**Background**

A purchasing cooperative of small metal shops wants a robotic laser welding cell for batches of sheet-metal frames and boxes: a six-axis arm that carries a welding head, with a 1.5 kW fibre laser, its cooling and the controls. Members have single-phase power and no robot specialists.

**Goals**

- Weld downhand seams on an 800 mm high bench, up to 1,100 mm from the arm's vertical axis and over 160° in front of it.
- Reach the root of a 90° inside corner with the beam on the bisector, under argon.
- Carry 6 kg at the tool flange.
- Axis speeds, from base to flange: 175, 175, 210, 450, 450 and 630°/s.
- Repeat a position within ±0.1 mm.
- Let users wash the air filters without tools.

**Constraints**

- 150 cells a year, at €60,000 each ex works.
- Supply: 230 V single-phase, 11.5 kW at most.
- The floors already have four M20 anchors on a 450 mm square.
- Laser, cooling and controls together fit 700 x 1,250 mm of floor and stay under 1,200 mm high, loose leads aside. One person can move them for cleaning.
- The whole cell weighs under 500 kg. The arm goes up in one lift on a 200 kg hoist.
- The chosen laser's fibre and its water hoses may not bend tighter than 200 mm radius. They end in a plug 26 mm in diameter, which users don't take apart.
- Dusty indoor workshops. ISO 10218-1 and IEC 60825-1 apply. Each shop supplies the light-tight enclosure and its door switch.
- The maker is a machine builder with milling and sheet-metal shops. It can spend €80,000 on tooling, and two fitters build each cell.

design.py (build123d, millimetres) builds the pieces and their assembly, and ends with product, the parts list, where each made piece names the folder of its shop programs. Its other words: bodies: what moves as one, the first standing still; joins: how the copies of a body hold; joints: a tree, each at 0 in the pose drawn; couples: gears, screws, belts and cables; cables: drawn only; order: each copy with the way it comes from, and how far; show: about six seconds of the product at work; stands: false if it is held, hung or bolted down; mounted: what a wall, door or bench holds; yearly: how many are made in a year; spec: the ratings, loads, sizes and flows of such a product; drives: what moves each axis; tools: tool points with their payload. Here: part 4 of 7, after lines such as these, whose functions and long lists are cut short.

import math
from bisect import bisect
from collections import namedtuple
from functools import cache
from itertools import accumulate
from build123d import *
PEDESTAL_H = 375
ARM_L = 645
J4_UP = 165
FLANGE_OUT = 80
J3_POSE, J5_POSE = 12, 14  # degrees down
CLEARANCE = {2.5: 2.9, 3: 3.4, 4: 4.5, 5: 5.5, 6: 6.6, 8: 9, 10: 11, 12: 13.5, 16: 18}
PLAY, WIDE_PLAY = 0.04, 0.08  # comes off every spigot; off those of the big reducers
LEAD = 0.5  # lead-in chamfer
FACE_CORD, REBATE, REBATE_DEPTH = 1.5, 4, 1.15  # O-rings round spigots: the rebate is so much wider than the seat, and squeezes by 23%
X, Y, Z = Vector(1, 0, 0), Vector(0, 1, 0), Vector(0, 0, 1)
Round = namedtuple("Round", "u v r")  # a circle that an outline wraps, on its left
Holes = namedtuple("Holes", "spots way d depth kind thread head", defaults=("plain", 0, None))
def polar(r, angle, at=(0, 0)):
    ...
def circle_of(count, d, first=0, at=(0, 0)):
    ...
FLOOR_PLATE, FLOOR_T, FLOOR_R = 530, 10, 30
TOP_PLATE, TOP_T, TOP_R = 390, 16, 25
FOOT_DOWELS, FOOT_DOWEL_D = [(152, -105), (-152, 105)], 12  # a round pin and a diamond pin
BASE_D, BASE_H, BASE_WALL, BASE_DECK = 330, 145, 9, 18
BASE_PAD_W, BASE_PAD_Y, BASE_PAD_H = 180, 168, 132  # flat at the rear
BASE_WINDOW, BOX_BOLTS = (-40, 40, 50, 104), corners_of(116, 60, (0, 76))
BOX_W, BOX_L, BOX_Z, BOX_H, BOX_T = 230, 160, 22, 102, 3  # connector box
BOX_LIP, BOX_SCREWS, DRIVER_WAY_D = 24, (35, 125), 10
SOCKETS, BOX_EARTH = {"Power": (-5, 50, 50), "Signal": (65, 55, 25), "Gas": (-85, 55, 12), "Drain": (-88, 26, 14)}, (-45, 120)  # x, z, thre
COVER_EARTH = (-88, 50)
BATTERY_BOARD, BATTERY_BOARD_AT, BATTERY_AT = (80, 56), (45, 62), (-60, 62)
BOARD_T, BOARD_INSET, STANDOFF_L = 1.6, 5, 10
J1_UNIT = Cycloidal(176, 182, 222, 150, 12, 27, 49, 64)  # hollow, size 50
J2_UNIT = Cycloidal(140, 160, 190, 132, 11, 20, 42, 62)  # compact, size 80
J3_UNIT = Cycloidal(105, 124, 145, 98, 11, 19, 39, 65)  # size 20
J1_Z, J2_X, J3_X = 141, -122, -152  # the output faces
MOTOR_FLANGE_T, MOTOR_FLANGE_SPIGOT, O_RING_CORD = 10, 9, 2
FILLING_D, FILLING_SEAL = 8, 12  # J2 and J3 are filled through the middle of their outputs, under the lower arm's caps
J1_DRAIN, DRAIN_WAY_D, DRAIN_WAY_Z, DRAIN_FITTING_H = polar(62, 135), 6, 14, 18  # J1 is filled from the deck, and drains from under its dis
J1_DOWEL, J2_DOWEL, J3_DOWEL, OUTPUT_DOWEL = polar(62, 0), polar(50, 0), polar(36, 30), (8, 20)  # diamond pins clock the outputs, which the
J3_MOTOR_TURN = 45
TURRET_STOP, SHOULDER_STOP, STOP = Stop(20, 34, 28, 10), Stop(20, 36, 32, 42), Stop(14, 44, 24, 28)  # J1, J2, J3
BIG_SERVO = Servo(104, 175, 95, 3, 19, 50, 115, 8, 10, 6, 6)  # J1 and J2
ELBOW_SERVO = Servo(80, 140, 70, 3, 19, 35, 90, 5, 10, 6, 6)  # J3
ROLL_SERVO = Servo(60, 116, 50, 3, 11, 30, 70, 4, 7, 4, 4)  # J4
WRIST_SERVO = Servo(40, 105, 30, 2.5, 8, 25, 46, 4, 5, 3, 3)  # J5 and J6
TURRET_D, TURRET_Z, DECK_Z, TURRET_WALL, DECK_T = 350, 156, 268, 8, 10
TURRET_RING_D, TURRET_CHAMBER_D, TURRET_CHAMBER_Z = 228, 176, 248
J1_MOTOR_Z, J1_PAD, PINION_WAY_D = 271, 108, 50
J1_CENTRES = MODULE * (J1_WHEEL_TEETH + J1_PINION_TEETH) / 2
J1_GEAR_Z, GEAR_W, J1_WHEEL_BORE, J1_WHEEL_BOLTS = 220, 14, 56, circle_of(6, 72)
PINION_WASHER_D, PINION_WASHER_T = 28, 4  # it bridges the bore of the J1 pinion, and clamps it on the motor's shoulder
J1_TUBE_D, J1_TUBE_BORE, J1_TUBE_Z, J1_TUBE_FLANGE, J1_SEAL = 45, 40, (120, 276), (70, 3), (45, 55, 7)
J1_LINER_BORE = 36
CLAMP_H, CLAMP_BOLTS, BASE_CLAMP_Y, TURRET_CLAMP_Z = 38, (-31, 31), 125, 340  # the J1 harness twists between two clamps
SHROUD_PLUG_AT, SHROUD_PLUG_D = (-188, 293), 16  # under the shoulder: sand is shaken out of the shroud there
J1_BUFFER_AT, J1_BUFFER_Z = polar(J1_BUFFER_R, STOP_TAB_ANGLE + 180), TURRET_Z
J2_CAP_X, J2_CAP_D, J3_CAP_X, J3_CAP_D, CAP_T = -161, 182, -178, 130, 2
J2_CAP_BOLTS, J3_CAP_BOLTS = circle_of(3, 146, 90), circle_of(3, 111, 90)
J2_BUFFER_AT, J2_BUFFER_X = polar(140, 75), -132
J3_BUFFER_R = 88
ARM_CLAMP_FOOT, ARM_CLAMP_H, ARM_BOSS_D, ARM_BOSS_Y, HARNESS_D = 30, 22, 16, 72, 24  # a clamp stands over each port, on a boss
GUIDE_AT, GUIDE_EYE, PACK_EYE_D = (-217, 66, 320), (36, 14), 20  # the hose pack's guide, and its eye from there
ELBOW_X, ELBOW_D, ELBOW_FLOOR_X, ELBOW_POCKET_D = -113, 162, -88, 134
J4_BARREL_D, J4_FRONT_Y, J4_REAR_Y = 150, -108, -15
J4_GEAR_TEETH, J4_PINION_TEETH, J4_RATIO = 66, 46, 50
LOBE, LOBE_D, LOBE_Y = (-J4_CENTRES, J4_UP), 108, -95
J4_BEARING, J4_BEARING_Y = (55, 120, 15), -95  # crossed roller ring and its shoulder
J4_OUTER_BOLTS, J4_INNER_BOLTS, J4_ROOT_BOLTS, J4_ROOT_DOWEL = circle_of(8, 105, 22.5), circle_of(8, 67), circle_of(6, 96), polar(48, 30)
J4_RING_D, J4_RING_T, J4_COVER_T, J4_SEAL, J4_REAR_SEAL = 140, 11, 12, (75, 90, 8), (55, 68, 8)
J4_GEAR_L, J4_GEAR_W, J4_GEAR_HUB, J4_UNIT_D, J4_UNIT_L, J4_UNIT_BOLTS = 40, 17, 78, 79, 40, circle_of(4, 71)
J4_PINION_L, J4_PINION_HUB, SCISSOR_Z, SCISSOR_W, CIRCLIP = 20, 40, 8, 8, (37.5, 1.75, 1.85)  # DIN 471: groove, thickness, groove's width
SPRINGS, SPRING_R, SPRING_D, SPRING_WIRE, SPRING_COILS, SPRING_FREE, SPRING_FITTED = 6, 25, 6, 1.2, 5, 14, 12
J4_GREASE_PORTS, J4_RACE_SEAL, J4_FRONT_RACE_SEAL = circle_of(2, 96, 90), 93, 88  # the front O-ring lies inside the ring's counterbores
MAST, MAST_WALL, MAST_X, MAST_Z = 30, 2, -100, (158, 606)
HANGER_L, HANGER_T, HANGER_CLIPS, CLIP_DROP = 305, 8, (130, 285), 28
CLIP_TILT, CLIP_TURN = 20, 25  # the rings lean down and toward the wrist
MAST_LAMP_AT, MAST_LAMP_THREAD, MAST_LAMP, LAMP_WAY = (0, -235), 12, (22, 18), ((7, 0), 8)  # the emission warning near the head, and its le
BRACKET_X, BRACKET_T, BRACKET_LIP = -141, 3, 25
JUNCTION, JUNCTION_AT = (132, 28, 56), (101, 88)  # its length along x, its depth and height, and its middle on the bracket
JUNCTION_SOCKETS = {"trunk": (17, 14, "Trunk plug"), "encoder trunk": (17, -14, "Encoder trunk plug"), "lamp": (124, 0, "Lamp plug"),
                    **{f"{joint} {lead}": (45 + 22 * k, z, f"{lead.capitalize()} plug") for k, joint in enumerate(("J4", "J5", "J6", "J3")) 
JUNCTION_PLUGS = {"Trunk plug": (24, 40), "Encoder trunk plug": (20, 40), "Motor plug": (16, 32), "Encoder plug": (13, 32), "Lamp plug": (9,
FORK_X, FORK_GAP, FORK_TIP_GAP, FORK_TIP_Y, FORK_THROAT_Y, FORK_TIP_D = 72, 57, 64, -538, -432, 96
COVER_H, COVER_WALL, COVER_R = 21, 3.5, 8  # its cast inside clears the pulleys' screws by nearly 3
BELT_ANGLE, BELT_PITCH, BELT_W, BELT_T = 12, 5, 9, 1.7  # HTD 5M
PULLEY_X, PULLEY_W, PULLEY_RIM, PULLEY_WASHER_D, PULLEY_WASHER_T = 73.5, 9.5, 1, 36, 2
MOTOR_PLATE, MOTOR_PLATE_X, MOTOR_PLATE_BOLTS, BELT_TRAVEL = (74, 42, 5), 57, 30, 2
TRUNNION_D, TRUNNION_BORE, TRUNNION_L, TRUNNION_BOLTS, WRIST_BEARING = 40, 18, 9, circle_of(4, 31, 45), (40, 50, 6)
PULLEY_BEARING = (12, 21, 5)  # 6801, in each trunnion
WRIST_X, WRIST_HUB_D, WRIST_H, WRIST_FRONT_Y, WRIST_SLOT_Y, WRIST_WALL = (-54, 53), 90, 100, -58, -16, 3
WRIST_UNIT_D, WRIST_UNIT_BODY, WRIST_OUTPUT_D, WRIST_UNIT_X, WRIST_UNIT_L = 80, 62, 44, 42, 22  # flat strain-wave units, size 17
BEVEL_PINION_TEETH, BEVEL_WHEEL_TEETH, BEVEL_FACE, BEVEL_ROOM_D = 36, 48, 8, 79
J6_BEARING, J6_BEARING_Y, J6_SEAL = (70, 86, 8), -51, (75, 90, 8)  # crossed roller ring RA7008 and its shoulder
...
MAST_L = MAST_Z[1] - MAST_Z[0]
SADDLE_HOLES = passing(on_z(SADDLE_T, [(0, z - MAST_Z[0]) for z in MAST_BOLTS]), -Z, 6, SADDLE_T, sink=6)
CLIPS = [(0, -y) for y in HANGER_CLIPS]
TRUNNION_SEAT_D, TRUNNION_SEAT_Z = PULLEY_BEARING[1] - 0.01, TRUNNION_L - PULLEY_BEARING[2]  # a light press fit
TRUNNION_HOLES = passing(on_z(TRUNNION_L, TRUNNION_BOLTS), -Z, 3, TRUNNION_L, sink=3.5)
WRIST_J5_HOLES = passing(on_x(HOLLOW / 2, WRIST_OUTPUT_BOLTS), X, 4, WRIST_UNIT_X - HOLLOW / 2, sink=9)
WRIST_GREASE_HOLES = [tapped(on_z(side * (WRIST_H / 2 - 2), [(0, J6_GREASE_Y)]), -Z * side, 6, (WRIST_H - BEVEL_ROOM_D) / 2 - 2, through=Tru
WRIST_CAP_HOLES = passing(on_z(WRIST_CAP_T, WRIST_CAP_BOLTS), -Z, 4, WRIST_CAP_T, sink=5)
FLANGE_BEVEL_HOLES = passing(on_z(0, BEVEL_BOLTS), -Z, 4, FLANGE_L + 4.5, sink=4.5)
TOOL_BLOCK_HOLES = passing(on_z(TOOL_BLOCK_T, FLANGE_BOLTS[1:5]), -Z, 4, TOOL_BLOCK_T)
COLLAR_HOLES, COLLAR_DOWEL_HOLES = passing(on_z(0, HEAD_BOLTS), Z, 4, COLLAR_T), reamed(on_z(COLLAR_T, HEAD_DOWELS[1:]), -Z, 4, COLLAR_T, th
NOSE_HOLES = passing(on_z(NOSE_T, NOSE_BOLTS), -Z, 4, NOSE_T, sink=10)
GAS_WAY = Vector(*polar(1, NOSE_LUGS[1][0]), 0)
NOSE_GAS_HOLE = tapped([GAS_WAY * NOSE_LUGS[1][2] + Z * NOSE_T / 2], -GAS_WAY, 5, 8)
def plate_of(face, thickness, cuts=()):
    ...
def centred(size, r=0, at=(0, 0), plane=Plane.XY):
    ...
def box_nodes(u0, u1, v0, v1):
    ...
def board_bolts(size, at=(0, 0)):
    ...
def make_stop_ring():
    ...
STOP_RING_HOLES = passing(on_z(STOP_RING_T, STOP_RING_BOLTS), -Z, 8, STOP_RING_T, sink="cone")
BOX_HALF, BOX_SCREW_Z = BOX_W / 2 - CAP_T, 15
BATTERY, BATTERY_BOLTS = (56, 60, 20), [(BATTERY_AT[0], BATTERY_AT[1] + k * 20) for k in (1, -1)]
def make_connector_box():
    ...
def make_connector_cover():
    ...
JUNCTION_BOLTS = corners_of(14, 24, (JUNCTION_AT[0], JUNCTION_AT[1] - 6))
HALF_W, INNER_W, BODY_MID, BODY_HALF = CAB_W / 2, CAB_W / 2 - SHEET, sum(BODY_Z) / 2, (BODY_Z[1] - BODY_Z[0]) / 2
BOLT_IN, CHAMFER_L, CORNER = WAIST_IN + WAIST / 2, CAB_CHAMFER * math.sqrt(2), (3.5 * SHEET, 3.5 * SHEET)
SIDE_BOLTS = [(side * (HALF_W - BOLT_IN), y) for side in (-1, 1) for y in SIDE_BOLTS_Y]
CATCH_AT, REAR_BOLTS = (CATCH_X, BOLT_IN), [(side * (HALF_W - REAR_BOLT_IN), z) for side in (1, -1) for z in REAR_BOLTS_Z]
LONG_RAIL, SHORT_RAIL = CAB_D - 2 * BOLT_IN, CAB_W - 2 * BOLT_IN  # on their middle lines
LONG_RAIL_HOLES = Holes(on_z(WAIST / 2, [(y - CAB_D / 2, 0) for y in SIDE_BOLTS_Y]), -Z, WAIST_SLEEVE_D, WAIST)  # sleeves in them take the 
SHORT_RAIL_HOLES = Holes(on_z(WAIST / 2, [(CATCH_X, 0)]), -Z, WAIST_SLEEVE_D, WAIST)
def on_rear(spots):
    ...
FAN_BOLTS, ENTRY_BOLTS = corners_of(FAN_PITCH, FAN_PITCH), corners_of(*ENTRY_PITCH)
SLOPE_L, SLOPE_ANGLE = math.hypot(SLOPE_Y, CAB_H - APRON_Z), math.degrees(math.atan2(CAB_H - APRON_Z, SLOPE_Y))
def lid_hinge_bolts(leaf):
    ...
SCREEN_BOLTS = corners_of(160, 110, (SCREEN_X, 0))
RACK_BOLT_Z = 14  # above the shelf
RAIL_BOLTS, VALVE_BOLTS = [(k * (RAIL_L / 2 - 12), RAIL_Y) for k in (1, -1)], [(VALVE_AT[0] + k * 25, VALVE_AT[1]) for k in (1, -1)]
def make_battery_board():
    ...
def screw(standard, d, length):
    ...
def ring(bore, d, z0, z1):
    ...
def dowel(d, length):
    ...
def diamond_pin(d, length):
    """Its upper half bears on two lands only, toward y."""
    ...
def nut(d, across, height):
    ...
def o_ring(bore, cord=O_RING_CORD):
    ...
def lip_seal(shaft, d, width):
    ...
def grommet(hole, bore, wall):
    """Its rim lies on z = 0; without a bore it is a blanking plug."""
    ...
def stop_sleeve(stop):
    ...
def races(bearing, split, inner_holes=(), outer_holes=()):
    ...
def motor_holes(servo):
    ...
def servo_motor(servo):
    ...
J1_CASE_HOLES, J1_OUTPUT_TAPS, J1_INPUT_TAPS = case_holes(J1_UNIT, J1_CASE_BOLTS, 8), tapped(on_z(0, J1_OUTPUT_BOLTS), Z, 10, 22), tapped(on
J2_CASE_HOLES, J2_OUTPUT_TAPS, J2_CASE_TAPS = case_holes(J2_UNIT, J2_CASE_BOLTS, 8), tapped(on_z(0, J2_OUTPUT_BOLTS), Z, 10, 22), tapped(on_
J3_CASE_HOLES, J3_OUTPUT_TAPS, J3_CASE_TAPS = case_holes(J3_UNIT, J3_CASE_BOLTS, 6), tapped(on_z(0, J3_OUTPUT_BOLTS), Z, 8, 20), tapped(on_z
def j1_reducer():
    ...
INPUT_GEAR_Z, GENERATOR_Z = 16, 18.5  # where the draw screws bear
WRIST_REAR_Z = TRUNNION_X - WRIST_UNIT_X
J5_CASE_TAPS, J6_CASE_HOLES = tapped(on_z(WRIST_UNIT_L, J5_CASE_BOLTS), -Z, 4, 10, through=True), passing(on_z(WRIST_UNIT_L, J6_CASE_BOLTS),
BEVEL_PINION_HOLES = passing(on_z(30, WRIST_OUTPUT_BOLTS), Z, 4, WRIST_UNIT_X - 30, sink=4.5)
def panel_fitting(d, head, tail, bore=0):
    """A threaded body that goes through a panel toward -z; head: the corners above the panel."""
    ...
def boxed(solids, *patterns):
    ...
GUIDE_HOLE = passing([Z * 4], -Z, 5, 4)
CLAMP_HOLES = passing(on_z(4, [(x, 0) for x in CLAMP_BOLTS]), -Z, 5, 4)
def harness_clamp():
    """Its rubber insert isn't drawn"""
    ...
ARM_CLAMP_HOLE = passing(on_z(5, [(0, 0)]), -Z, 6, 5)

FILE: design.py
def arm_clamp():
    """Its eye stands toward +y of its foot. Its rubber insert isn't drawn"""
    eye = Y * ARM_CLAMP_FOOT
    solids = [block(-9, 9, -8, 8, 0, 5), block(-9, 9, 8, ARM_CLAMP_FOOT - HARNESS_D / 2, 0, ARM_CLAMP_H), rod(HARNESS_D + 10, eye + Z * 4, Z * (ARM_CLAMP_H - 4))]
    return boxed(solids, ARM_CLAMP_HOLE) - rod(HARNESS_D, eye, Z * (ARM_CLAMP_H + 1))


PACK_CLAMP_HOLES = passing(on_z(PACK_CLAMP_FOOT, PACK_CLAMP_BOLTS), -Z, 4, PACK_CLAMP_FOOT)


def pack_clamp():
    """It grips the hose pack on the axis of J6. Its rubber insert isn't drawn"""
    reach = PACK_CLAMP_BOLTS[0][0] - 6
    solids = [block(reach, 0, -7, 7, 0, PACK_CLAMP_FOOT), block(PACK_CLAMP_BOLTS[1][0] + 6, 0, -7, 7, 0, PACK_CLAMP_H), rod(PACK_D + 8, Vector(), Z * PACK_CLAMP_H)]
    return boxed(solids, PACK_CLAMP_HOLES) - rod(PACK_D, -Z, Z * (PACK_CLAMP_H + 2))


def fibre_plug():
    """It lies over the receiver's collar."""
    d, length = FIBRE_PLUG
    return turned([(0, 0), (14, 0), (14, -7), (d, -7, 2), (d, length, 3), (0, length)])


def socket(d):
    return panel_fitting(d, [(d + 8, 0), (d + 8, 4), (d - 2, 4), (d - 2, 20)], 16)


def plug(d):
    """It lies over its socket's collar."""
    return turned([(0, 20), (d - 2, 20), (d - 2, 5), (d + 6, 5, 1), (d + 6, 28, 2), (d - 2, 28), (0.7 * d, 50), (0, 50)])


WELD_STUD_FOOT, STUD_L = 1, 12
WELD_STUD_PROFILE = [(0, 0), (14, 0), (14, WELD_STUD_FOOT), (5, WELD_STUD_FOOT), (5, STUD_L, 0.6), (0, STUD_L)]


JUNCTION_TAPS = tapped(on_z(0, JUNCTION_BOLTS), Z, 4, 9)
BATTERY_TAPS = tapped(on_z(0, BATTERY_BOLTS), Z, 4, 9)
VALVE_TAPS = tapped(on_z(0, VALVE_BOLTS), Z, 4, 8)
SCREEN_TAPS = tapped(on_z(0, SCREEN_BOLTS), Z, 3, 4.8, through=False)
RACK_TAPS = tapped(on_y(0, [(x, RACK_BOLT_Z) for x in RACK_BOLTS]), Y, 5, 11)
CHILLER_TAPS = tapped(on_z(0, CHILLER_BOLTS), Z, 8, 17)
CATCH_TAP = tapped([Vector()], Z, 5, 10)
FAN_TAPS, ENTRY_HOLES = tapped(on_z(0, FAN_BOLTS), Z, 4, 10), passing(on_z(ENTRY[2], ENTRY_BOLTS), -Z, 5, ENTRY[2])


JUNCTION_SEATS = {name: facing((JUNCTION_AT[0] + JUNCTION[1] / 2, JUNCTION_AT[1] + high, along), X) for name, (along, high, _) in JUNCTION_SOCKETS.items()}
SOCKET_COLLAR = 8


def junction_box():
    collars = [spun([(0, 0), (d, 0), (d, SOCKET_COLLAR), (0, SOCKET_COLLAR)], JUNCTION_SEATS[name]) for name, (*_, kind) in JUNCTION_SOCKETS.items() for d in [JUNCTION_PLUGS[kind][0] - 4]]
    return boxed([prism(centred(JUNCTION[1:], 2, JUNCTION_AT), Z * JUNCTION[0]), *collars], JUNCTION_TAPS)


def junction_plug(kind):
    """It lies over its socket's collar."""
    d, length = JUNCTION_PLUGS[kind]
    return turned([(0, SOCKET_COLLAR), (d - 4, SOCKET_COLLAR), (d - 4, 1), (d, 1, LEAD), (d, 14, LEAD), (d - 2, 14), (0.7 * d, length), (0, length)])


def battery_pack():
    return boxed(prism(centred(BATTERY[:2], 4, BATTERY_AT), Z * BATTERY[2]), BATTERY_TAPS)


def gas_valve():
    return boxed([prism(centred((80, 40), 3, VALVE_AT), Z * 36), rod(32, (VALVE_AT[0] - 20, VALVE_AT[1], 36), Z * 42), block(VALVE_AT[0] + 6, VALVE_AT[0] + 34, VALVE_AT[1] - 14, VALVE_AT[1] + 14, 36, 66)], VALVE_TAPS)


def touch_screen():
    return boxed([prism(centred(SCREEN, 4, (SCREEN_X, 0)), Z * 7.5), prism(centred(SCREEN_HOLE, 2, (SCREEN_X, 0)), -Z * 30)], SCREEN_TAPS)


def rack_unit(length):
    """Its front is y = 0, with two grips."""
    case = prism(outline([(3, 0), (length, 0), (length, RACK_H), (0, RACK_H), (0, 3)], across_x(-RACK_W / 2)), X * RACK_W)
    grips = [block(x - 5, x + 5, -30, 0, 35, RACK_H - 15) - block(x - 6, x + 6, -20, 1, 45, RACK_H - 25) for x in (-190, 190)]
    return boxed([case, *grips], RACK_TAPS)


def chiller():
    """Its filler and its drain cock are behind the door; its hoses and leads leave on top."""
    top = CHILLER_FEET + CHILLER_H
    case, service = block(-RACK_W / 2, RACK_W / 2, *CHILLER_Y, CHILLER_FEET, top), [rod(50, (120, CHILLER_Y[0], top - 50), -Y * 40), rod(20, (120, CHILLER_Y[0], CHILLER_FEET + 25), -Y * 40)]
    return boxed([case, *service, *(rod(40, (*at, 0), Z * CHILLER_FEET) for at in CHILLER_BOLTS)], CHILLER_TAPS)


def exhaust_seal():
    wide, thick = EXHAUST_SEAL
    return plate_of(centred((RACK_W, CHILLER_H)), thick, [centred((RACK_W - 2 * wide, CHILLER_H - 2 * wide))])


def cabinet_fan():
    """Its blades aren't drawn"""
    side, deep = FAN
    frame = prism(square(side, 5) - disc(side - 6), Z * deep)
    return boxed([frame, rod(45, Vector(), Z * deep), *(prism(centred(size), Z * 4) for size in ((side - 2, 5), (5, side - 2)))], FAN_TAPS)


def entry_frame(name):
    """Its own x is the cabinet's -x. Its halves and their rubber inserts are drawn as one"""
    with BuildPart() as frame:
        extrude(centred(ENTRY[:2], 6), ENTRY[2])
        extrude([disc(d, (-x, 0)) for x, d in ENTRIES[name][1].items()], ENTRY[2], mode=Mode.SUBTRACT)
        drill(ENTRY_HOLES)
    return frame.part


def gland(d, bore):
    return panel_fitting(d, [(1.25 * d, 0), (1.25 * d, 6), (1.15 * d, 6), (1.15 * d, 18 + d / 2, d / 8)], 10, bore)


SWITCH_BODY = (60, 70, 70)


def main_switch():
    """The body, whose neck comes through the wall from behind, and the handle that is screwed onto the neck."""
    wide, high, deep = SWITCH_BODY
    handle = boxed([prism(square(66, 6), Z * 14), rod(54, Z * 14, Z * 10), prism(centred((14, 54), 5), Z * 40)]) - rod(BUTTON_D, Vector(), Z * 12)
    return boxed([block(-wide / 2, wide / 2, -high / 2, high / 2, -deep - SHEET, -SHEET), rod(BUTTON_D, -Z * SHEET, Z * (10 + SHEET))]), handle


def push_button():
    return panel_fitting(BUTTON_D, [(28, 0), (28, 5), (20, 5), (20, 7, 1)], 40)


def key_switch():
    return boxed([push_button(), prism(centred((2.5, 16), 1), Z * 20)])


def pendant():
    """It stands on its lower edge, with its screen toward +y and its stop button on top."""
    wide, thick, high = PENDANT
    case = prism(rect(-wide / 2, wide / 2, 0, high, 20, across_y(thick / 2)), -Y * thick) - block(-85, 55, thick / 2 - 1, thick, 50, 150)
    return boxed([case, rod(32, (70, 0, high), Z * 22)])


def din_rail():
    """IEC 60715, 35 x 7.5, along x."""
    hat = [(-13.5, 0), (13.5, 0), (13.5, 6.5), (17.5, 6.5), (17.5, 7.5), (12.5, 7.5), (12.5, 1), (-12.5, 1), (-12.5, 7.5), (-17.5, 7.5), (-17.5, 6.5), (-13.5, 6.5)]
    return boxed(prism(outline(hat, across_x(-RAIL_L / 2)), X * RAIL_L), passing(on_z(1, [(x, 0) for x, _ in RAIL_BOLTS]), -Z, 4, 1))


SWITCHGEAR = {"Breaker": (36, 72), "Service breakers": (54, 72), "Contactor": (45, 90), "Power breakers": (36, 72), "Safety relay": (45, 100), "Power supply": (60, 105), "Terminals": (50, 50)}  # width, height
ON_RAIL = {"Breaker-1": -170, "Service breakers-1": -124, "Contactor-1": -74, "Contactor-2": -28, "Power breakers-1": 14, "Safety relay-1": 56, "Power supply-1": 110, "Terminals-1": 166}


def din_device(name):
    width, height = SWITCHGEAR[name]
    side = [(17.5, 7.5), (17.5, 6.5), (15, 6.5), (15, 3), (43, 3), (43, 0.7 * height), (23, 0.7 * height), (23, height)]
    return boxed(prism(outline([*side, *((-u, v) for u, v in reversed(side))], across_x(-width / 2)), X * width))


def door_catch():
    return boxed([block(-18, 18, -WAIST / 2, WAIST / 2, 0, 22), block(-18, 18, SHEET - BOLT_IN, 0, 7, 22)], CATCH_TAP)


PLINTH_UNDER = PLINTH_Z[1] - PLINTH_T
CASTOR_H, CASTOR_W, CASTOR_STEM = PLINTH_UNDER - BAR_T, 30, 25


def castor():
    """Fork and wheel, standing on the floor; the wheel trails toward +x, and the pedal of its brake lies behind it."""
    axle = (CASTOR_TRAIL, CASTOR_D / 2)
    cheek = [Round(*axle, 11), (CASTOR_TRAIL + 34, CASTOR_H - 38, 6), (CASTOR_TRAIL + 20, CASTOR_H - 14), (-30, CASTOR_H - 14), (-26, CASTOR_H - 40, 10)]
    with BuildPart() as fork:
        extrude(outline(cheek, across_y(CASTOR_W / 2 + 5)), CASTOR_W + 10)
        add(block(-40, 80, -CASTOR_W / 2 - 1, CASTOR_W / 2 + 1, 0, CASTOR_D + 4), mode=Mode.SUBTRACT)
        add(block(CASTOR_TRAIL + 24, CASTOR_TRAIL + 42, -CASTOR_W / 2 - 3, CASTOR_W / 2 + 3, CASTOR_D - 4, CASTOR_D - 1))
        add([rod(50, Z * (CASTOR_H - 14), Z * 14), rod(12, Z * CASTOR_H, Z * CASTOR_STEM), rod(8, (axle[0], -CASTOR_W / 2 - 7, axle[1]), Y * (CASTOR_W + 14))])
    wheel = spun([(8.1, -CASTOR_W / 2), (CASTOR_D, -CASTOR_W / 2, 5), (CASTOR_D, CASTOR_W / 2, 5), (8.1, CASTOR_W / 2)], facing((axle[0], 0, axle[1]), Y))
    return fork.part, boxed(wheel)


DOOR_PIVOT, DOOR_OPENS = (-DOOR_W / 2 - DOOR_GAP / 2, -4.5), 198


def door_hinge():
    """A weld-on hinge: the half on the jamb, the half on the door."""
    jamb = boxed([rod(8, Vector(), -Z * 30), block(-9, -2, 0, -DOOR_PIVOT[1], -30, 0), rod(4, Vector(), Z * 22)])
    leaf = boxed([rod(8, Vector(), Z * 30), block(2, 9, 0, -DOOR_PIVOT[1], 0, 30)]) - rod(4.1, Vector(), Z * 24)
    return jamb, leaf


LID_OPENS = 105
LID_FIXED_HOLES = passing(on_z(8, [(k * LID_HINGE_PITCH / 2, LID_HINGE_BOLTS[0]) for k in (1, -1)]), -Z, 4, 8, sink=4)
LID_TOP, LID_LEAF_TOP = LID_GAP + LID_T, LID_PIVOT[1] + 3
LID_MOVING_HOLES = passing(on_z(LID_LEAF_TOP, [(k * LID_HINGE_PITCH / 2, LID_HINGE_BOLTS[1]) for k in (1, -1)]), -Z, 4, LID_LEAF_TOP - LID_TOP, sink=4)


def lid_hinge():
    """A friction hinge with a stop; its pin runs along x."""
    half, high = LID_HINGE_W / 2, LID_PIVOT[1]
    stop = [(0, high), *(polar(r, LID_OPENS, polar(3, LID_OPENS + 90, (0, high))) for r in (0, 9)), (-12, 8), (-12, 0), (-4, 0)]
    fixed = boxed([block(-half, half, -27, -8, 0, 8), *(s for x in (-half, 10) for s in (rod(14, (x, 0, high), X * (half - 10)), block(x, x + half - 10, -10, 0, 0, 8))),
                   prism(outline(stop[1:], across_x(-10)), X * 20) - rod(14.2, (-11, 0, high), X * 22), rod(5, (-half, 0, high), X * 2 * half)], LID_FIXED_HOLES)
    moving = boxed([block(-half, half, 10, 40, LID_TOP, LID_LEAF_TOP), block(-9.9, 9.9, 0, 12, LID_TOP + 1, LID_LEAF_TOP), rod(13.8, (-9.9, 0, high), X * 19.8)], LID_MOVING_HOLES) - rod(5, (-11, 0, high), X * 22)
    return fixed, moving


def lid_seal():
    wide, thick = LID_SEAL
    return plate_of(outline(box_nodes(*HATCH), grow=1 + wide), thick, [outline(box_nodes(*HATCH), grow=1)])


LATCH_SQUARE, CAM_W, CAM_T, CAM_RAMP = 8, 20, 3, (5, 1.8)  # ramps at the cam's tip and sides draw the lid down on its seal: length, rise
LATCH_TAP = tapped([-Z * (LATCH_L + CAM_T)], Z, 5, 9.5)


def lid_latch():
    """Housing, spindle and cam; z = 0 is the lid's top. A key turns the spindle, and the cam points to +y under the hood."""
    housing = turned([(12, -LATCH_L + 0.2), (LATCH_D, -LATCH_L + 0.2, LEAD), (LATCH_D, 0), (28, 0), (28, 3, 1.5), (16, 3), (16, -6), (12, -6)])
    spindle = boxed([spun([(0, -LATCH_L), (11.9, -LATCH_L), (11.9, -6), (15.9, -6), (15.9, -3), (0, -3)]), prism(square(7, 1, across_z(-3)), Z * 5), prism(square(LATCH_SQUARE, 0, across_z(-LATCH_L)), -Z * CAM_T)], LATCH_TAP)
    edge, low, high = HATCH[3] - LATCHES[0][1], -LATCH_L - CAM_T, -LID_TOP - SHEET
    crank = [(-9, low), (edge - 3, low), (edge - 3, high - CAM_T), (edge + LATCH_CATCH, high - CAM_T), (edge + LATCH_CATCH, high - CAM_RAMP[1]),
             (edge + LATCH_CATCH - CAM_RAMP[0], high), (edge - 3 - CAM_T, high), (edge - 3 - CAM_T, -LATCH_L), (-9, -LATCH_L)]
    with BuildPart() as cam:
        extrude(outline(crank, across_x(0)), CAM_W / 2, both=True)
        extrude(square(LATCH_SQUARE + PLAY, 0, across_z(low)), CAM_T, mode=Mode.SUBTRACT)
        for side in (1, -1):
            ramp = [(side * (CAM_W / 2 - CAM_RAMP[0]), high), (side * CAM_W / 2, high - CAM_RAMP[1]), (side * CAM_W / 2, high)]
            extrude(outline(ramp[::side], across_y(0)), edge + LATCH_CATCH, dir=Y, mode=Mode.SUBTRACT)
    return housing, spindle, cam.part


def air_filter(name):
    """A mat in a frame, whose magnet strip lies on z = 0."""
    *size, thick = FILTERS[name]
    return boxed(prism(centred(size, 4), Z * thick)) - prism(centred([side - 2 * FILTER_RIM for side in size]), Z * 3)



BASE = Pos(0, 0, PEDESTAL_H)
J2 = BASE * Pos(0, *J2_AT)
J3 = J2 * Pos(0, 0, ARM_L) * Rot(J3_POSE, 0, 0)
J4 = J3 * Pos(0, 0, J4_UP)
J5 = J4 * Pos(0, *TIP) * Rot(J5_POSE, 0, 0)
J6 = J5 * facing(-Y * FLANGE_OUT, -Y)
FLIP = Rot(180, 0, 0)


def up(z):
    return Pos(0, 0, z)


def spin(angle):
    return Rot(0, 0, angle)


def upside_down(x, y, z):
    return Plane((x, y, z), x_dir=-X, z_dir=-Z).location


def on_plate(place, spots, z=0):
    """Places on the upper face of a plate."""
    return [place * Pos(u, v, z) for u, v in spots]


def under_plate(place, spots, z=0):
    return [spot * FLIP for spot in on_plate(place, spots, z)]


TOP_PLATE_AT, STOP_RING_AT = up(PEDESTAL_H - TOP_T), BASE * up(BASE_H)
BOX_AT = BASE * Pos(0, BASE_PAD_Y, BOX_Z)
BOX_SIDES = [BOX_AT * facing((side * BOX_W / 2, y, BOX_SCREW_Z), X * side) for side in (1, -1) for y in BOX_SCREWS]
SOCKETS_AT = {name: BOX_AT * facing((x, BOX_L, z), Y) for name, (x, z, _) in SOCKETS.items()}
SOCKET_NUTS_AT = {name: place * FLIP * up(BOX_T) for name, place in SOCKETS_AT.items()}
CLAMPS_AT = [BASE * Pos(0, BASE_CLAMP_Y, BASE_UNDER) * FLIP, BASE * facing((0, -CLAMP_H, TURRET_CLAMP_Z), Y)]
FOOT_PINS_AT = [TOP_PLATE_AT * Pos(x, y, 1) * spin(math.degrees(math.atan2(y, x))) for x, y in FOOT_DOWELS]
DRAIN_FITTING_AT = BASE * Pos(*J1_DRAIN, BASE_UNDER) * FLIP
BATTERY_BOARD_PLACE = BOX_AT * Pos(*BATTERY_BOARD_AT, STANDOFF_L)

J1_UNIT_AT, J1_WHEEL_AT = BASE * up(J1_Z), BASE * up(J1_GEAR_Z)
J1_MOTOR_AT = BASE * Pos(0, J1_CENTRES, J1_MOTOR_Z)
J1_PINION_AT = BASE * Pos(0, J1_CENTRES, J1_PINION_Z)  # a gap of it meets a tooth of the wheel

J2_UNIT_AT = J2 * facing(X * J2_X, X)
J2_FLANGE_AT = J2_UNIT_AT * up(J2_UNIT.length)
J2_MOTOR_AT, J2_CAP_AT = J2_FLANGE_AT * up(MOTOR_FLANGE_T), J2 * facing(X * J2_CAP_X, -X)

J3_UNIT_AT, J3_OUTPUT_AT = J3 * facing(X * J3_X, X), J2 * facing((J3_X, *TOP_HUB), X)
J3_FLANGE_AT = J3_UNIT_AT * up(J3_UNIT.length) * spin(J3_MOTOR_TURN)
J3_MOTOR_AT, J3_CAP_AT = J3_FLANGE_AT * up(MOTOR_FLANGE_T), J2 * facing((J3_CAP_X, *TOP_HUB), -X)

OUTPUT_DOWELS_AT = [unit * Pos(x, y, -OUTPUT_DOWEL[1] / 2) * spin(math.degrees(math.atan2(y, x))) for unit, (x, y) in ((J1_UNIT_AT, J1_DOWEL), (J2_UNIT_AT, J2_DOWEL), (J3_OUTPUT_AT, J3_DOWEL))]
TURRET_STOP_AT, STOP_AT = BASE * facing((*J1_BUFFER_AT, J1_BUFFER_Z), -Z), J3 * facing((ELBOW_X, 0, J3_BUFFER_R), -X)
SHOULDER_STOP_AT, GUIDE_PLACE = J2 * facing((J2_BUFFER_X, *J2_BUFFER_AT), X), J2 * facing(GUIDE_AT, Y) * spin(180)
ARM_CLAMPS_AT = [J2 * facing(spot, Y) * spin(turn) for spot, turn in zip(ARM_CLAMP_HOLES.spots, (180, 0))]
ARM_EARTH_AT = J2 * facing(ARM_EARTH_HOLE.spots[0], Y)

J4_FRONT, J4_GEAR_AT = J4 * facing(Y * J4_RACE_Y, -Y), J4 * facing(Y * J4_BEARING_Y, Y)
GEAR_COVER_AT = J4 * facing(Y * J4_REAR_Y, Y)
J4_UNIT_AT, J4_MOTOR_AT = GEAR_COVER_AT * Pos(*COVER_LOBE, -J4_UNIT_L), GEAR_COVER_AT * Pos(*COVER_LOBE, J4_COVER_T) * spin(180)
J4_OUTPUT_AT = J4_UNIT_AT * spin(180 / J4_PINION_TEETH + HALF_BACKLASH)
J4_PINION_AT = J4_OUTPUT_AT * FLIP
SCISSOR_AT = J4_PINION_AT * up(SCISSOR_Z) * spin(2 * HALF_BACKLASH)
SPRINGS_AT = [J4_PINION_AT * spin(360 * k / SPRINGS) * facing((SPRING_R, -SPRING_FITTED / 2, SCISSOR_Z), Y) for k in range(SPRINGS)]
COVER_BOLTS_AT = heads(GEAR_COVER_HOLES, GEAR_COVER_AT)
BRACKET_AT = J3 * facing((BRACKET_X, J4_REAR_Y + J4_COVER_T, 0), X)
JUNCTION_PLACE = BRACKET_AT * up(BRACKET_T)
JUNCTION_PLUGS_AT = {kind: [JUNCTION_PLACE * JUNCTION_SEATS[name] for name, (*_, its) in JUNCTION_SOCKETS.items() if its == kind] for kind in JUNCTION_PLUGS}
MAST_AT = J3 * Pos(MAST_X, LOBE_Y - MAST / 2, MAST_Z[0])
SADDLE_AT, HANGER_AT = MAST_AT * facing(-Y * MAST / 2, -Y), MAST_AT * up(MAST_L)
CLIPS_AT, MAST_LAMP_PLACE = [place * spin(CLIP_TURN) for place in on_plate(HANGER_AT, CLIPS)], HANGER_AT * Pos(*MAST_LAMP_AT) * FLIP


def on_belt(side, along, x):
    """A place on a side's belt line, with its own z outward and its own x toward the motor."""
    return J4 * Plane((side * x, *on_belt_line(along)), x_dir=(0, *polar(1, BELT_ANGLE)), z_dir=X * side).location


PLATES_AT = [on_belt(side, span, MOTOR_PLATE_X) for side, span in BELT_SIDES.items()]
WRIST_MOTORS_AT = [plate * FLIP * spin(90 * side) for plate, side in zip(PLATES_AT, BELT_SIDES)]
MOTOR_PULLEYS_AT = [on_belt(side, span, PULLEY_X) for side, span in BELT_SIDES.items()]
INPUT_PULLEYS_AT = [on_belt(side, 0, PULLEY_X) for side in BELT_SIDES]
SIDE_COVERS_AT = [J4 * facing(X * side * FORK_X, X * side) for side in BELT_SIDES]
J5_UNIT_AT, J6_UNIT_AT = J4 * facing((WRIST_UNIT_X, *TIP), X), J5 * facing(-X * WRIST_UNIT_X, -X)
TRUNNIONS_AT = [unit * up(WRIST_REAR_Z) for unit in (J5_UNIT_AT, J6_UNIT_AT)]
PULLEY_BEARINGS_AT = [trunnion * up(TRUNNION_SEAT_Z) for trunnion in TRUNNIONS_AT]
WRIST_BEARING_AT = J4 * facing((-FORK_X, *TIP), X)
BEVEL_PINION_AT = J5 * facing(Vector(), -X) * spin(180 / BEVEL_PINION_TEETH)
J6_BEARING_AT, WRIST_CAP_AT = J5 * facing(Y * J6_BEARING_Y, -Y), J5 * facing(Y * WRIST_FRONT_Y, -Y)

PACK_CLAMP_AT, COLLAR_AT = J6 * up(TOOL_BLOCK_T), J6 * up(COLLAR_Z)
HEAD_AT = COLLAR_AT * up(COLLAR_T)

NOSE_AT, NOZZLE_AT, FIBRE_PLUG_AT = HEAD_AT * up(HEAD_L), HEAD_AT * up(HEAD_L + NOSE_T), HEAD_AT * up(-RECEIVER_L) * FLIP
GAS_FITTING_AT = NOSE_AT * Plane(NOSE_GAS_HOLE.spots[0], x_dir=Z.cross(GAS_WAY), z_dir=GAS_WAY).location

CAB = Pos(*CABINET_AT, 0)
WAISTS = [CAB * Pos(0, CAB_D / 2, z + WAIST / 2) for z in (PLINTH_Z[1], BODY_Z[1])]
LONG_RAILS_AT = [waist * spin(turn) * Pos(0, -SHORT_RAIL / 2) for waist in WAISTS for turn in (90, -90)]
SHORT_RAILS_AT = [waist * spin(turn) * Pos(0, -LONG_RAIL / 2) for waist in WAISTS for turn in (0, 180)]
WAIST_SLEEVES_AT = [place for rails, holes in ((LONG_RAILS_AT, LONG_RAIL_HOLES), (SHORT_RAILS_AT, SHORT_RAIL_HOLES)) for rail in rails for place in heads(holes, rail)]
CASTORS_AT = [CAB * Pos(x, y, 0) * spin(trail) for x, y, trail in CASTORS]
REAR_AT, DOOR_AT = CAB * facing((0, CAB_D, BODY_MID), -Y), CAB * facing(Z * BODY_MID, Y)
DOOR_HINGES_AT = [CAB * Pos(*DOOR_PIVOT, z) for z in DOOR_HINGES_Z]
REAR_OUTSIDE = CAB * facing((0, CAB_D, BODY_MID), Y)
ENTRIES_AT = {name: CAB * facing((x, CAB_D, z), Y) for name, ((x, z), _) in ENTRIES.items()}
FAN_PLACE, EXHAUST_SEAL_AT = (REAR_AT * Pos(*spot, SHEET) for spot in on_rear([FAN_AT, (0, PLINTH_Z[1] + CHILLER_FEET + CHILLER_H / 2)]))
FILTERS_AT = {"Floor filter": CAB * Pos(0, FLOOR_VENTS[2] + (FLOOR_VENTS[1] - 1) / 2 * AIR_PITCH[1], PLINTH_UNDER) * FLIP, "Fan filter": CAB * facing((FAN_AT[0], CAB_D, FAN_AT[1]), Y),
              "Door filter": DOOR_AT * Pos(0, VENT_Z + (VENTS[1] - 1) / 2 * VENT_PITCH[1] - BODY_MID, SHEET)}
HOOD_REAR_AT = {name: CAB * facing((x, CAB_D, HOOD_REAR_Z), Y) for name, (x, _) in HOOD_REAR.items()}
HOOD_REAR_NUTS_AT = {name: place * FLIP * up(SHEET) for name, place in HOOD_REAR_AT.items()}
HOOD_FITTINGS = ("Release button", "Guard socket", "Pendant socket")
HOLDER_PLACE = CAB * Pos(HALF_W, *HOLDER_AT) * spin(-90)
PENDANT_AT = HOLDER_PLACE * Pos(0, HOLDER[1] / 2, SHEET)
RACKS_AT = [CAB * Pos(0, SHELF_Y[0] + SHEET, z) for z in SHELVES_Z[:2]]
PANEL_AT = CAB * Pos(0, PANEL_Y, SHELVES_Z[2] - SHEET + STANDOFF_L)
RAIL_AT, INTERFACE_PLACE = PANEL_AT * Pos(0, RAIL_Y, PANEL_T), PANEL_AT * Pos(*INTERFACE_AT, STANDOFF_L)
TOP_AT = CAB * up(CAB_H)
LID_AT = TOP_AT * up(LID_GAP)
LID_RIBS_AT, LATCHES_AT = [LID_AT * Plane((x + LID_T / 2, 0, 0), x_dir=Y, z_dir=-X).location for x in (-LID_RIB_X, LID_RIB_X)], on_plate(LID_AT, LATCHES, LID_T)
LID_HINGES_AT = on_plate(TOP_AT, [(x, LID_PIVOT[0]) for x in LID_HINGES_X])
CONSOLE_AT = CAB * Pos(0, SLOPE_Y / 2, (CAB_H + APRON_Z) / 2) * Rot(SLOPE_ANGLE, 0, 0)
BUTTONS_AT = on_plate(CONSOLE_AT, [(x, 0) for x in BUTTONS_X], CONSOLE_T)
LAMP_PLACE = CONSOLE_AT * Pos(*LAMP_AT, CONSOLE_T)
WALL_NUTS_AT = [place for k in (0, 3) for place in on_plate(CAB, SIDE_BOLTS[k:k + 3], BODY_Z[0] + SHEET) + under_plate(CAB, SIDE_BOLTS[k:k + 3], BODY_Z[1] - SHEET) + under_plate(REAR_OUTSIDE, REAR_BOLTS[k:k + 3], -2 * SHEET)]
ENTRY_NUTS_AT = [place for entry in ENTRIES_AT.values() for place in under_plate(entry, ENTRY_BOLTS, -SHEET)]
BOX_NUTS_AT, PANEL_NUTS_AT = [place * up(-CAP_T - BOX_T) * FLIP for place in BOX_SIDES], under_plate(PANEL_AT, RAIL_BOLTS)
HOOD_NUTS_AT, LID_NUTS_AT = under_plate(CONSOLE_AT, CONSOLE_BOLTS, -SHEET), under_plate(LID_AT, lid_hinge_bolts(1))
RISER_Y, FRONT_RISER_Y = 921, 55  # where leads and hoses go down behind the shelves, and in front of them

WELD_STUDS_AT = {  # each sheet-metal piece that can be touched has its own earth
    "Connector box-1": BOX_AT * Pos(*BOX_EARTH, BOX_T), "Plinth-1": CAB * Pos(0, FRONT_RISER_Y, PLINTH_Z[1]), "Shelf-3": CAB * Pos(160, 860, SHELVES_Z[2]), "Rear panel-1": REAR_AT * Pos(-205, 200, SHEET),
    "Hood top-1": CAB * facing((-110, CAB_D - SHEET, 1010), -Y), "Console-1": CONSOLE_AT * Pos(130, 45) * FLIP, "Door-1": DOOR_AT * Pos(160, -170, SHEET),
    "Connector cover-1": BOX_AT * Pos(*COVER_EARTH, BOX_H - CAP_T) * FLIP}
CLINCH_STUDS_AT = [PANEL_AT * Pos(*EARTH_AT), LID_AT * Pos(*LID_EARTH, LID_T) * FLIP]
EARTH_NUTS_AT = [*(place * up(WELD_STUD_FOOT) for place in WELD_STUDS_AT.values()), *(place * up(t) for place, t in zip(CLINCH_STUDS_AT, (PANEL_T, LID_T)))]

FACE_SEALS = {  # the seat's diameter, and places that look into its rebate
    "Tube O-ring": (J1_TUBE_SEAL, [J1_UNIT_AT * FLIP]), "Turret O-ring": (J1_UNIT.body, [BASE * up(J1_SEAT_Z)]), "Main motor O-ring": (BIG_SERVO.spigot, [J1_MOTOR_AT * FLIP, J2_MOTOR_AT * FLIP]),
    "Elbow motor O-ring": (ELBOW_SERVO.spigot, [J3_MOTOR_AT * FLIP]), "Roll motor O-ring": (ROLL_SERVO.spigot, [J4_MOTOR_AT * FLIP]), "J4 O-ring": (J4_RACE_SEAL, [J4_GEAR_AT]),
    "J4 front O-ring": (J4_FRONT_RACE_SEAL, [J4_FRONT]), "Hub O-ring": (FILLING_SEAL, [J2_UNIT_AT * FLIP, J3_OUTPUT_AT * FLIP]), "Drain O-ring": (FILLING_SEAL, [J1_UNIT_AT * Pos(*J1_DRAIN) * FLIP]),
    "J6 O-ring": (WRIST_UNIT_BODY, [J5 * facing(X * WRIST_X[0], X)]), "Wrist cap O-ring": (J6_BEARING[1], [WRIST_CAP_AT * FLIP])}

# The arm's socket screws are class 12.9, set with medium thread locker; grease plugs, and screws that open into a grease room, with thread sealant.
Screws = namedtuple("Screws", "standard d length body places")
CAP, BUTTON = "ISO4762", "ISO7380"
SCREWS = {
    "Foot bolt": Screws("ISO4017", 16, 35, "frame", heads(FOOT_HOLES, BASE, 3)),
    "Stop ring screw": Screws("ISO10642", 8, 20, "frame", heads(STOP_RING_HOLES, STOP_RING_AT)),
    "Base clamp screw": Screws(CAP, 5, 14, "frame", heads(CLAMP_HOLES, CLAMPS_AT[0])),
    "Turret clamp screw": Screws(CAP, 5, 14, "turret", heads(CLAMP_HOLES, CLAMPS_AT[1])),
    "Box screw": Screws(CAP, 5, 12, "frame", [BASE * facing(spot + Y * BOX_T, Y) for spot in BASE_BOX_HOLES.spots]),
    "Box cover screw": Screws(BUTTON, 4, 10, "frame", BOX_SIDES),
    "Battery screw": Screws(BUTTON, 4, 10, "frame", under_plate(BOX_AT, BATTERY_BOLTS)),
    "Battery board screw": Screws(BUTTON, 3, 6, "frame", on_plate(BATTERY_BOARD_PLACE, board_bolts(BATTERY_BOARD), BOARD_T)),
    "J1 output screw": Screws(CAP, 10, 30, "frame", heads(BASE_REDUCER_HOLES, BASE)),
    "J1 case screw": Screws(CAP, 8, 35, "turret", heads(J1_CASE_HOLES, J1_UNIT_AT)),
    "J1 wheel screw": Screws(CAP, 5, 20, "J1 input", heads(J1_WHEEL_HOLES, J1_WHEEL_AT)),
    "J1 pinion screw": Screws(BUTTON, 6, 20, "J1 rotor", [J1_PINION_AT * FLIP * up(PINION_WASHER_T)]),
    "J1 motor screw": Screws(CAP, 8, 20, "turret", heads(motor_holes(BIG_SERVO), J1_MOTOR_AT)),
    "J1 grease plug": Screws("ISO4026", 8, 10, "turret", heads(TURRET_GREASE_HOLES, BASE)),
    "J2 case screw": Screws(CAP, 8, 35, "turret", heads(J2_CASE_HOLES, J2_UNIT_AT)),
    "J2 flange screw": Screws(CAP, 6, 20, "turret", heads(J2_FLANGE_HOLES[0], J2_FLANGE_AT)),
    "J2 grease plug": Screws("ISO4026", 6, 10, "turret", heads(J2_FLANGE_HOLES[2], J2_FLANGE_AT)),
    "J2 motor screw": Screws(CAP, 8, 20, "turret", heads(motor_holes(BIG_SERVO), J2_MOTOR_AT)),
    "J2 input screw": Screws(CAP, 6, 20, "J2 rotor", [J2_UNIT_AT * up(INPUT_GEAR_Z) * FLIP]),
    "J3 input screw": Screws(CAP, 6, 35, "J3 rotor", [J3_UNIT_AT * up(INPUT_GEAR_Z) * FLIP]),
    "J4 input screw": Screws(BUTTON, 4, 12, "J4 rotor", [J4_UNIT_AT * up(GENERATOR_Z) * FLIP]),
    "J2 output screw": Screws(CAP, 10, 35, "lower arm", heads(ARM_J2_HOLES, J2)),
    "Filling plug": Screws("ISO4026", FILLING_D, 10, "lower arm", [place for holes in ARM_FILLING_HOLES for place in heads(holes, J2)]),
    "Shoulder cap screw": Screws(BUTTON, 4, 8, "lower arm", on_plate(J2_CAP_AT, J2_CAP_BOLTS, CAP_T)),
    "Guide screw": Screws(BUTTON, 5, 10, "lower arm", heads(GUIDE_HOLE, GUIDE_PLACE)),
    "Arm clamp screw": Screws(CAP, 6, 16, "lower arm", [place for clamp in ARM_CLAMPS_AT for place in heads(ARM_CLAMP_HOLE, clamp)]),
    "Earth screw": Screws(CAP, 5, 12, "lower arm", [ARM_EARTH_AT * up(1)]),
    "J3 output screw": Screws(CAP, 8, 30, "lower arm", heads(ARM_J3_HOLES, J2)),
    "Elbow cap screw": Screws(BUTTON, 4, 8, "lower arm", on_plate(J3_CAP_AT, J3_CAP_BOLTS, CAP_T)),
    "J3 case screw": Screws(CAP, 6, 30, "elbow", heads(J3_CASE_HOLES, J3_UNIT_AT)),
    "J3 flange screw": Screws(CAP, 5, 20, "elbow", heads(J3_FLANGE_HOLES[0], J3_FLANGE_AT)),
    "J3 grease plug": Screws("ISO4026", 5, 8, "elbow", heads(J3_FLANGE_HOLES[2], J3_FLANGE_AT)),
    "J3 motor screw": Screws(CAP, 5, 16, "elbow", heads(motor_holes(ELBOW_SERVO), J3_MOTOR_AT)),
    "J4 bearing screw": Screws(CAP, 5, 30, "elbow", heads(J4_RING_HOLES, J4_FRONT)),
    "J4 gear screw": Screws(CAP, 5, 65, "forearm", heads(J4_GEAR_HOLES, J4_GEAR_AT)),
    "J4 pinion screw": Screws(CAP, 4, 20, "J4 pinion", heads(J4_PINION_HOLES, J4_PINION_AT)),
    "J4 case screw": Screws(CAP, 4, 16, "elbow", heads(GEAR_COVER_UNIT_HOLES, GEAR_COVER_AT)),
    "J4 motor screw": Screws(CAP, 4, 14, "elbow", heads(motor_holes(ROLL_SERVO), J4_MOTOR_AT)),
    "J4 grease plug": Screws("ISO4026", 8, 10, "elbow", heads(GEAR_COVER_OTHER_HOLES[2], GEAR_COVER_AT)),
    "Gear cover screw": Screws(CAP, 5, 20, "elbow", COVER_BOLTS_AT[:-2]),
    "Bracket screw": Screws(CAP, 5, 25, "elbow", [place * up(BRACKET_T) for place in COVER_BOLTS_AT[-2:]]),
    "Junction screw": Screws(BUTTON, 4, 10, "elbow", under_plate(BRACKET_AT, JUNCTION_BOLTS)),
    "Mast screw": Screws(CAP, 6, 45, "elbow", heads(SADDLE_HOLES, SADDLE_AT)),
    "Clip screw": Screws(BUTTON, 5, 16, "elbow", on_plate(HANGER_AT, CLIPS, HANGER_T)),
    "Root screw": Screws(CAP, 6, 16, "forearm", heads(J4_SHAFT_HOLES[0], J4_FRONT)),
    "J5 motor screw": Screws(CAP, 4, 10, "forearm", heads(motor_holes(WRIST_SERVO), WRIST_MOTORS_AT[0])),
    "J6 motor screw": Screws(CAP, 4, 10, "forearm", heads(motor_holes(WRIST_SERVO), WRIST_MOTORS_AT[1])),
    "Plate screw": Screws(CAP, 4, 12, "forearm", [place for plate in PLATES_AT for place in on_plate(plate, circle_of(2, 2 * MOTOR_PLATE_BOLTS), MOTOR_PLATE[2])]),
    "J5 pulley screw": Screws(BUTTON, 3, 8, "J5 rotor", [MOTOR_PULLEYS_AT[0] * up(PULLEY_W + PULLEY_WASHER_T)]),
    "J6 pulley screw": Screws(BUTTON, 3, 8, "J6 rotor", [MOTOR_PULLEYS_AT[1] * up(PULLEY_W + PULLEY_WASHER_T)]),
    "J5 input screw": Screws(BUTTON, 3, 35, "J5 input", [INPUT_PULLEYS_AT[0] * up(PULLEY_W + PULLEY_WASHER_T)]),
    "J6 input screw": Screws(BUTTON, 3, 35, "J6 input", [INPUT_PULLEYS_AT[1] * up(PULLEY_W + PULLEY_WASHER_T)]),
    "J5 trunnion screw": Screws(CAP, 3, 10, "forearm", heads(TRUNNION_HOLES, TRUNNIONS_AT[0])),
    "J6 trunnion screw": Screws(CAP, 3, 10, "wrist", heads(TRUNNION_HOLES, TRUNNIONS_AT[1])),
    "J5 case screw": Screws(CAP, 4, 12, "forearm", heads(FOREARM_J5_HOLES, J4)),
    "Keeper screw": Screws(BUTTON, 4, 6, "forearm", heads(FOREARM_KEEPER_HOLES, J4)),
    "Side cover screw": Screws("ISO10642", 4, 30, "forearm", [place for holes in FOREARM_COVER_HOLES.values() for place in heads(holes, J4, COVER_H)]),
    "J5 output screw": Screws(CAP, 4, 16, "wrist", heads(WRIST_J5_HOLES, J5)),
    "J6 case screw": Screws(CAP, 3, 12, "wrist", heads(J6_CASE_HOLES, J6_UNIT_AT)),
    "Bevel pinion screw": Screws(CAP, 4, 16, "J6 pinion", heads(BEVEL_PINION_HOLES, BEVEL_PINION_AT)),
    "Bevel wheel screw": Screws(CAP, 4, 30, "flange", heads(FLANGE_BEVEL_HOLES, J6)),
    "Wrist cap screw": Screws(CAP, 4, 16, "wrist", heads(WRIST_CAP_HOLES, WRIST_CAP_AT)),
    "J6 grease plug": Screws("ISO4026", 6, 6, "wrist", [place for holes in WRIST_GREASE_HOLES for place in heads(holes, J5, -0.5)]),
    "Tool screw": Screws(CAP, 4, 20, "flange", heads(TOOL_BLOCK_HOLES, J6)),
    "Pack clamp screw": Screws(CAP, 4, 16, "flange", heads(PACK_CLAMP_HOLES, PACK_CLAMP_AT)),
    "Collar screw": Screws(CAP, 4, 16, "flange", heads(COLLAR_HOLES, COLLAR_AT)),
    "Nose screw": Screws(CAP, 4, 20, "flange", heads(NOSE_HOLES, NOSE_AT)),
    "Plinth screw": Screws(CAP, 5, 35, "frame", under_plate(CAB, [*SIDE_BOLTS, CATCH_AT], PLINTH_UNDER)),
    "Rear screw": Screws(BUTTON, 5, 10, "frame", on_plate(REAR_OUTSIDE, REAR_BOLTS)),
    "Entry screw": Screws(CAP, 5, 25, "frame", [place for entry in ENTRIES_AT.values() for place in heads(ENTRY_HOLES, entry)]),
    "Fan screw": Screws(BUTTON, 4, 8, "frame", heads(FAN_TAPS, FAN_PLACE, SHEET)),
    "Waist screw": Screws(CAP, 5, 30, "frame", on_plate(CAB, [at for at in SIDE_BOLTS if at[1] < HATCH[2]], HOOD_Z)),
    "Hood screw": Screws(CAP, 5, 35, "frame", on_plate(CAB, [at for at in SIDE_BOLTS if at[1] > HATCH[2]], HOOD_Z + SHEET)),
    "Chiller screw": Screws(CAP, 8, 16, "frame", under_plate(CAB, CHILLER_BOLTS, PLINTH_UNDER)),
    "Rack screw": Screws(CAP, 5, 10, "frame", [place for rack in RACKS_AT for place in heads(RACK_TAPS, rack, SHEET)]),
    "Panel screw": Screws(BUTTON, 4, 8, "frame", on_plate(PANEL_AT, PANEL_BOLTS, PANEL_T)),
    "Rail screw": Screws(BUTTON, 4, 8, "frame", on_plate(PANEL_AT, RAIL_BOLTS, PANEL_T + 1)),
    "Valve screw": Screws(BUTTON, 4, 8, "frame", under_plate(PANEL_AT, VALVE_BOLTS)),
    "Interface board screw": Screws(BUTTON, 3, 6, "frame", on_plate(INTERFACE_PLACE, board_bolts(INTERFACE_BOARD), BOARD_T)),
    "Screen screw": Screws(BUTTON, 3, 6, "frame", under_plate(CONSOLE_AT, SCREEN_BOLTS)),
    "Console screw": Screws(BUTTON, 4, 8, "frame", on_plate(CONSOLE_AT, CONSOLE_BOLTS, CONSOLE_T)),
    "Hinge screw": Screws(CAP, 4, 10, "frame", [place for at in LID_HINGES_AT for place in heads(LID_FIXED_HOLES, at)]),
    "Lid screw": Screws(CAP, 4, 10, "lid", [place for at in LID_HINGES_AT for place in heads(LID_MOVING_HOLES, at)]),
    "Left latch screw": Screws(BUTTON, 5, 8, "left latch", heads(LATCH_TAP, LATCHES_AT[0])),
    "Right latch screw": Screws(BUTTON, 5, 8, "right latch", heads(LATCH_TAP, LATCHES_AT[1])),
    "Handle screw": Screws(CAP, 5, 10, "door", on_plate(DOOR_AT, [(-HANDLE_X, k * HANDLE_L / 2) for k in (1, -1)], SHEET)),
}


def copies(piece, places):
    return [place * piece for place in places]


def screws(name):
    return copies(screw(*SCREWS[name][:3]), SCREWS[name].places)


def face_seals(name):
    seat_d, places = FACE_SEALS[name]
    return copies(o_ring(seat_d + REBATE - 2 * FACE_CORD, FACE_CORD), [place * up(REBATE_DEPTH / 2) for place in places])


if __name__ == "__main__":
    large, medium, small, wrist_motor = (servo_motor(servo) for servo in (BIG_SERVO, ELBOW_SERVO, ROLL_SERVO, WRIST_SERVO))
    j4_races = races(J4_BEARING, 85, [Holes(on_z(J4_BEARING[2], J4_INNER_BOLTS), -Z, 5.5, J4_BEARING[2], head=(9.5, 5.4))], [Holes(on_z(0, J4_OUTER_BOLTS), Z, 5.5, J4_BEARING[2], head=(9.5, 5.4))])
    j5_races, j6_races, pulley_races = races(WRIST_BEARING, 45), races(J6_BEARING, 78), races(PULLEY_BEARING, 16.5)
    (fork, wheel), (jamb_half, door_half), (hood_half, lid_half), (switch_body, switch_handle) = castor(), door_hinge(), lid_hinge(), main_switch()
    latch_housing, latch_spindle, latch_cam = lid_latch()
    assembly = Compound(children=[
        Pos() * make_floor_plate(),  # Floor plate-1
        up(FLOOR_T) * make_column(),  # Column-1
        TOP_PLATE_AT * make_top_plate(),  # Top plate-1
        FOOT_PINS_AT[0] * dowel(FOOT_DOWEL_D, 30),  # Foot dowel-1
        FOOT_PINS_AT[1] * diamond_pin(FOOT_DOWEL_D, 30),  # Diamond pin-1
        *copies(ring(17, 30, 0, 3), heads(FOOT_HOLES, BASE)),  # Foot washer

        BASE * make_base(),  # Base-1
        STOP_RING_AT * make_stop_ring(),  # Stop ring-1
        BOX_AT * make_connector_box(),  # Connector box-1
        BOX_AT * upside_down(0, 0, BOX_H) * make_connector_cover(),  # Connector cover-1

        SOCKETS_AT["Power"] * socket(SOCKETS["Power"][2]),  # Base socket-1
        SOCKET_NUTS_AT["Power"] * nut(SOCKETS["Power"][2], 55, 5),  # Socket nut-1
        SOCKETS_AT["Power"] * plug(SOCKETS["Power"][2]),  # Base plug-1
        SOCKETS_AT["Signal"] * socket(SOCKETS["Signal"][2]),  # Signal socket-1
        SOCKET_NUTS_AT["Signal"] * nut(SOCKETS["Signal"][2], 30, 5),  # Signal nut-1
        SOCKETS_AT["Signal"] * plug(SOCKETS["Signal"][2]),  # Signal plug-1
        SOCKETS_AT["Gas"] * panel_fitting(SOCKETS["Gas"][2], [(16, 0), (16, 12, 1)], 16, 4),  # Gas bulkhead-1
        SOCKET_NUTS_AT["Gas"] * nut(SOCKETS["Gas"][2], 17, 4),  # Bulkhead nut-1
        SOCKETS_AT["Drain"] * panel_fitting(SOCKETS["Drain"][2], [(18, 0), (18, 6), (14, 6), (14, 16)], 16, DRAIN_WAY_D),  # Drain bulkhead-1
        SOCKET_NUTS_AT["Drain"] * nut(SOCKETS["Drain"][2], 19, 4),  # Drain nut-1
        SOCKETS_AT["Drain"] * up(16) * turned([(0, 0), (14, 0), (14, -8), (18, -8), (18, 3, 1), (0, 3)]),  # Drain cap-1
        DRAIN_FITTING_AT * panel_fitting(FILLING_D, [(14, 0), (14, DRAIN_FITTING_H, 1)], 10, 5),  # Drain fitting-1
        *face_seals("Drain O-ring"),  # Drain O-ring
        *copies(harness_clamp(), CLAMPS_AT),  # Harness clamp
        *copies(diamond_pin(*OUTPUT_DOWEL), OUTPUT_DOWELS_AT),  # Output dowel
        *copies(grommet(DRIVER_WAY_D, 0, BOX_T), [BASE * facing(spot, Y) for spot in on_y(BASE_PAD_Y + BOX_L, BOX_BOLTS)]),  # Blanking plug
        BOX_AT * up(BOX_T) * battery_pack(),  # Battery pack-1
        BATTERY_BOARD_PLACE * make_battery_board(),  # Battery board-1

        J1_UNIT_AT * j1_reducer().case,  # J1 reducer case-1
        J1_UNIT_AT * j1_reducer().output,  # J1 reducer carrier-1
        J1_UNIT_AT * j1_reducer().input,  # J1 reducer input-1
        J1_UNIT_AT * make_cable_tube(),  # Cable tube-1
        BASE * ring(J1_LINER_BORE, J1_TUBE_BORE - PLAY, J1_TUBE_Z[0] - 2, J1_TUBE_Z[1] + 2),  # Tube liner-1
        J1_WHEEL_AT * make_j1_wheel(),  # J1 wheel-1
        J1_PINION_AT * make_j1_pinion(),  # J1 pinion-1
        J1_PINION_AT * ring(CLEARANCE[6], PINION_WASHER_D, -PINION_WASHER_T, 0),  # Pinion washer-1
        BASE * make_turret(),  # Turret-1
        BASE * up(TURRET_CHAMBER_Z + J1_SEAL[2] + 1) * FLIP * lip_seal(*J1_SEAL),  # J1 seal-1
        *face_seals("Tube O-ring"),  # Tube O-ring
        *face_seals("Turret O-ring"),  # Turret O-ring
        *face_seals("Main motor O-ring"),  # Main motor O-ring
        TURRET_STOP_AT * make_turret_stop_pin(),  # Turret stop pin-1
        TURRET_STOP_AT * stop_sleeve(TURRET_STOP),  # Turret stop sleeve-1
        BASE * facing(TURRET_PLUG_HOLE.spots[0], -X) * grommet(SHROUD_PLUG_D, 0, TURRET_WALL),  # Shroud plug-1
        *copies(large.stator, [J1_MOTOR_AT, J2_MOTOR_AT]),  # Main stator
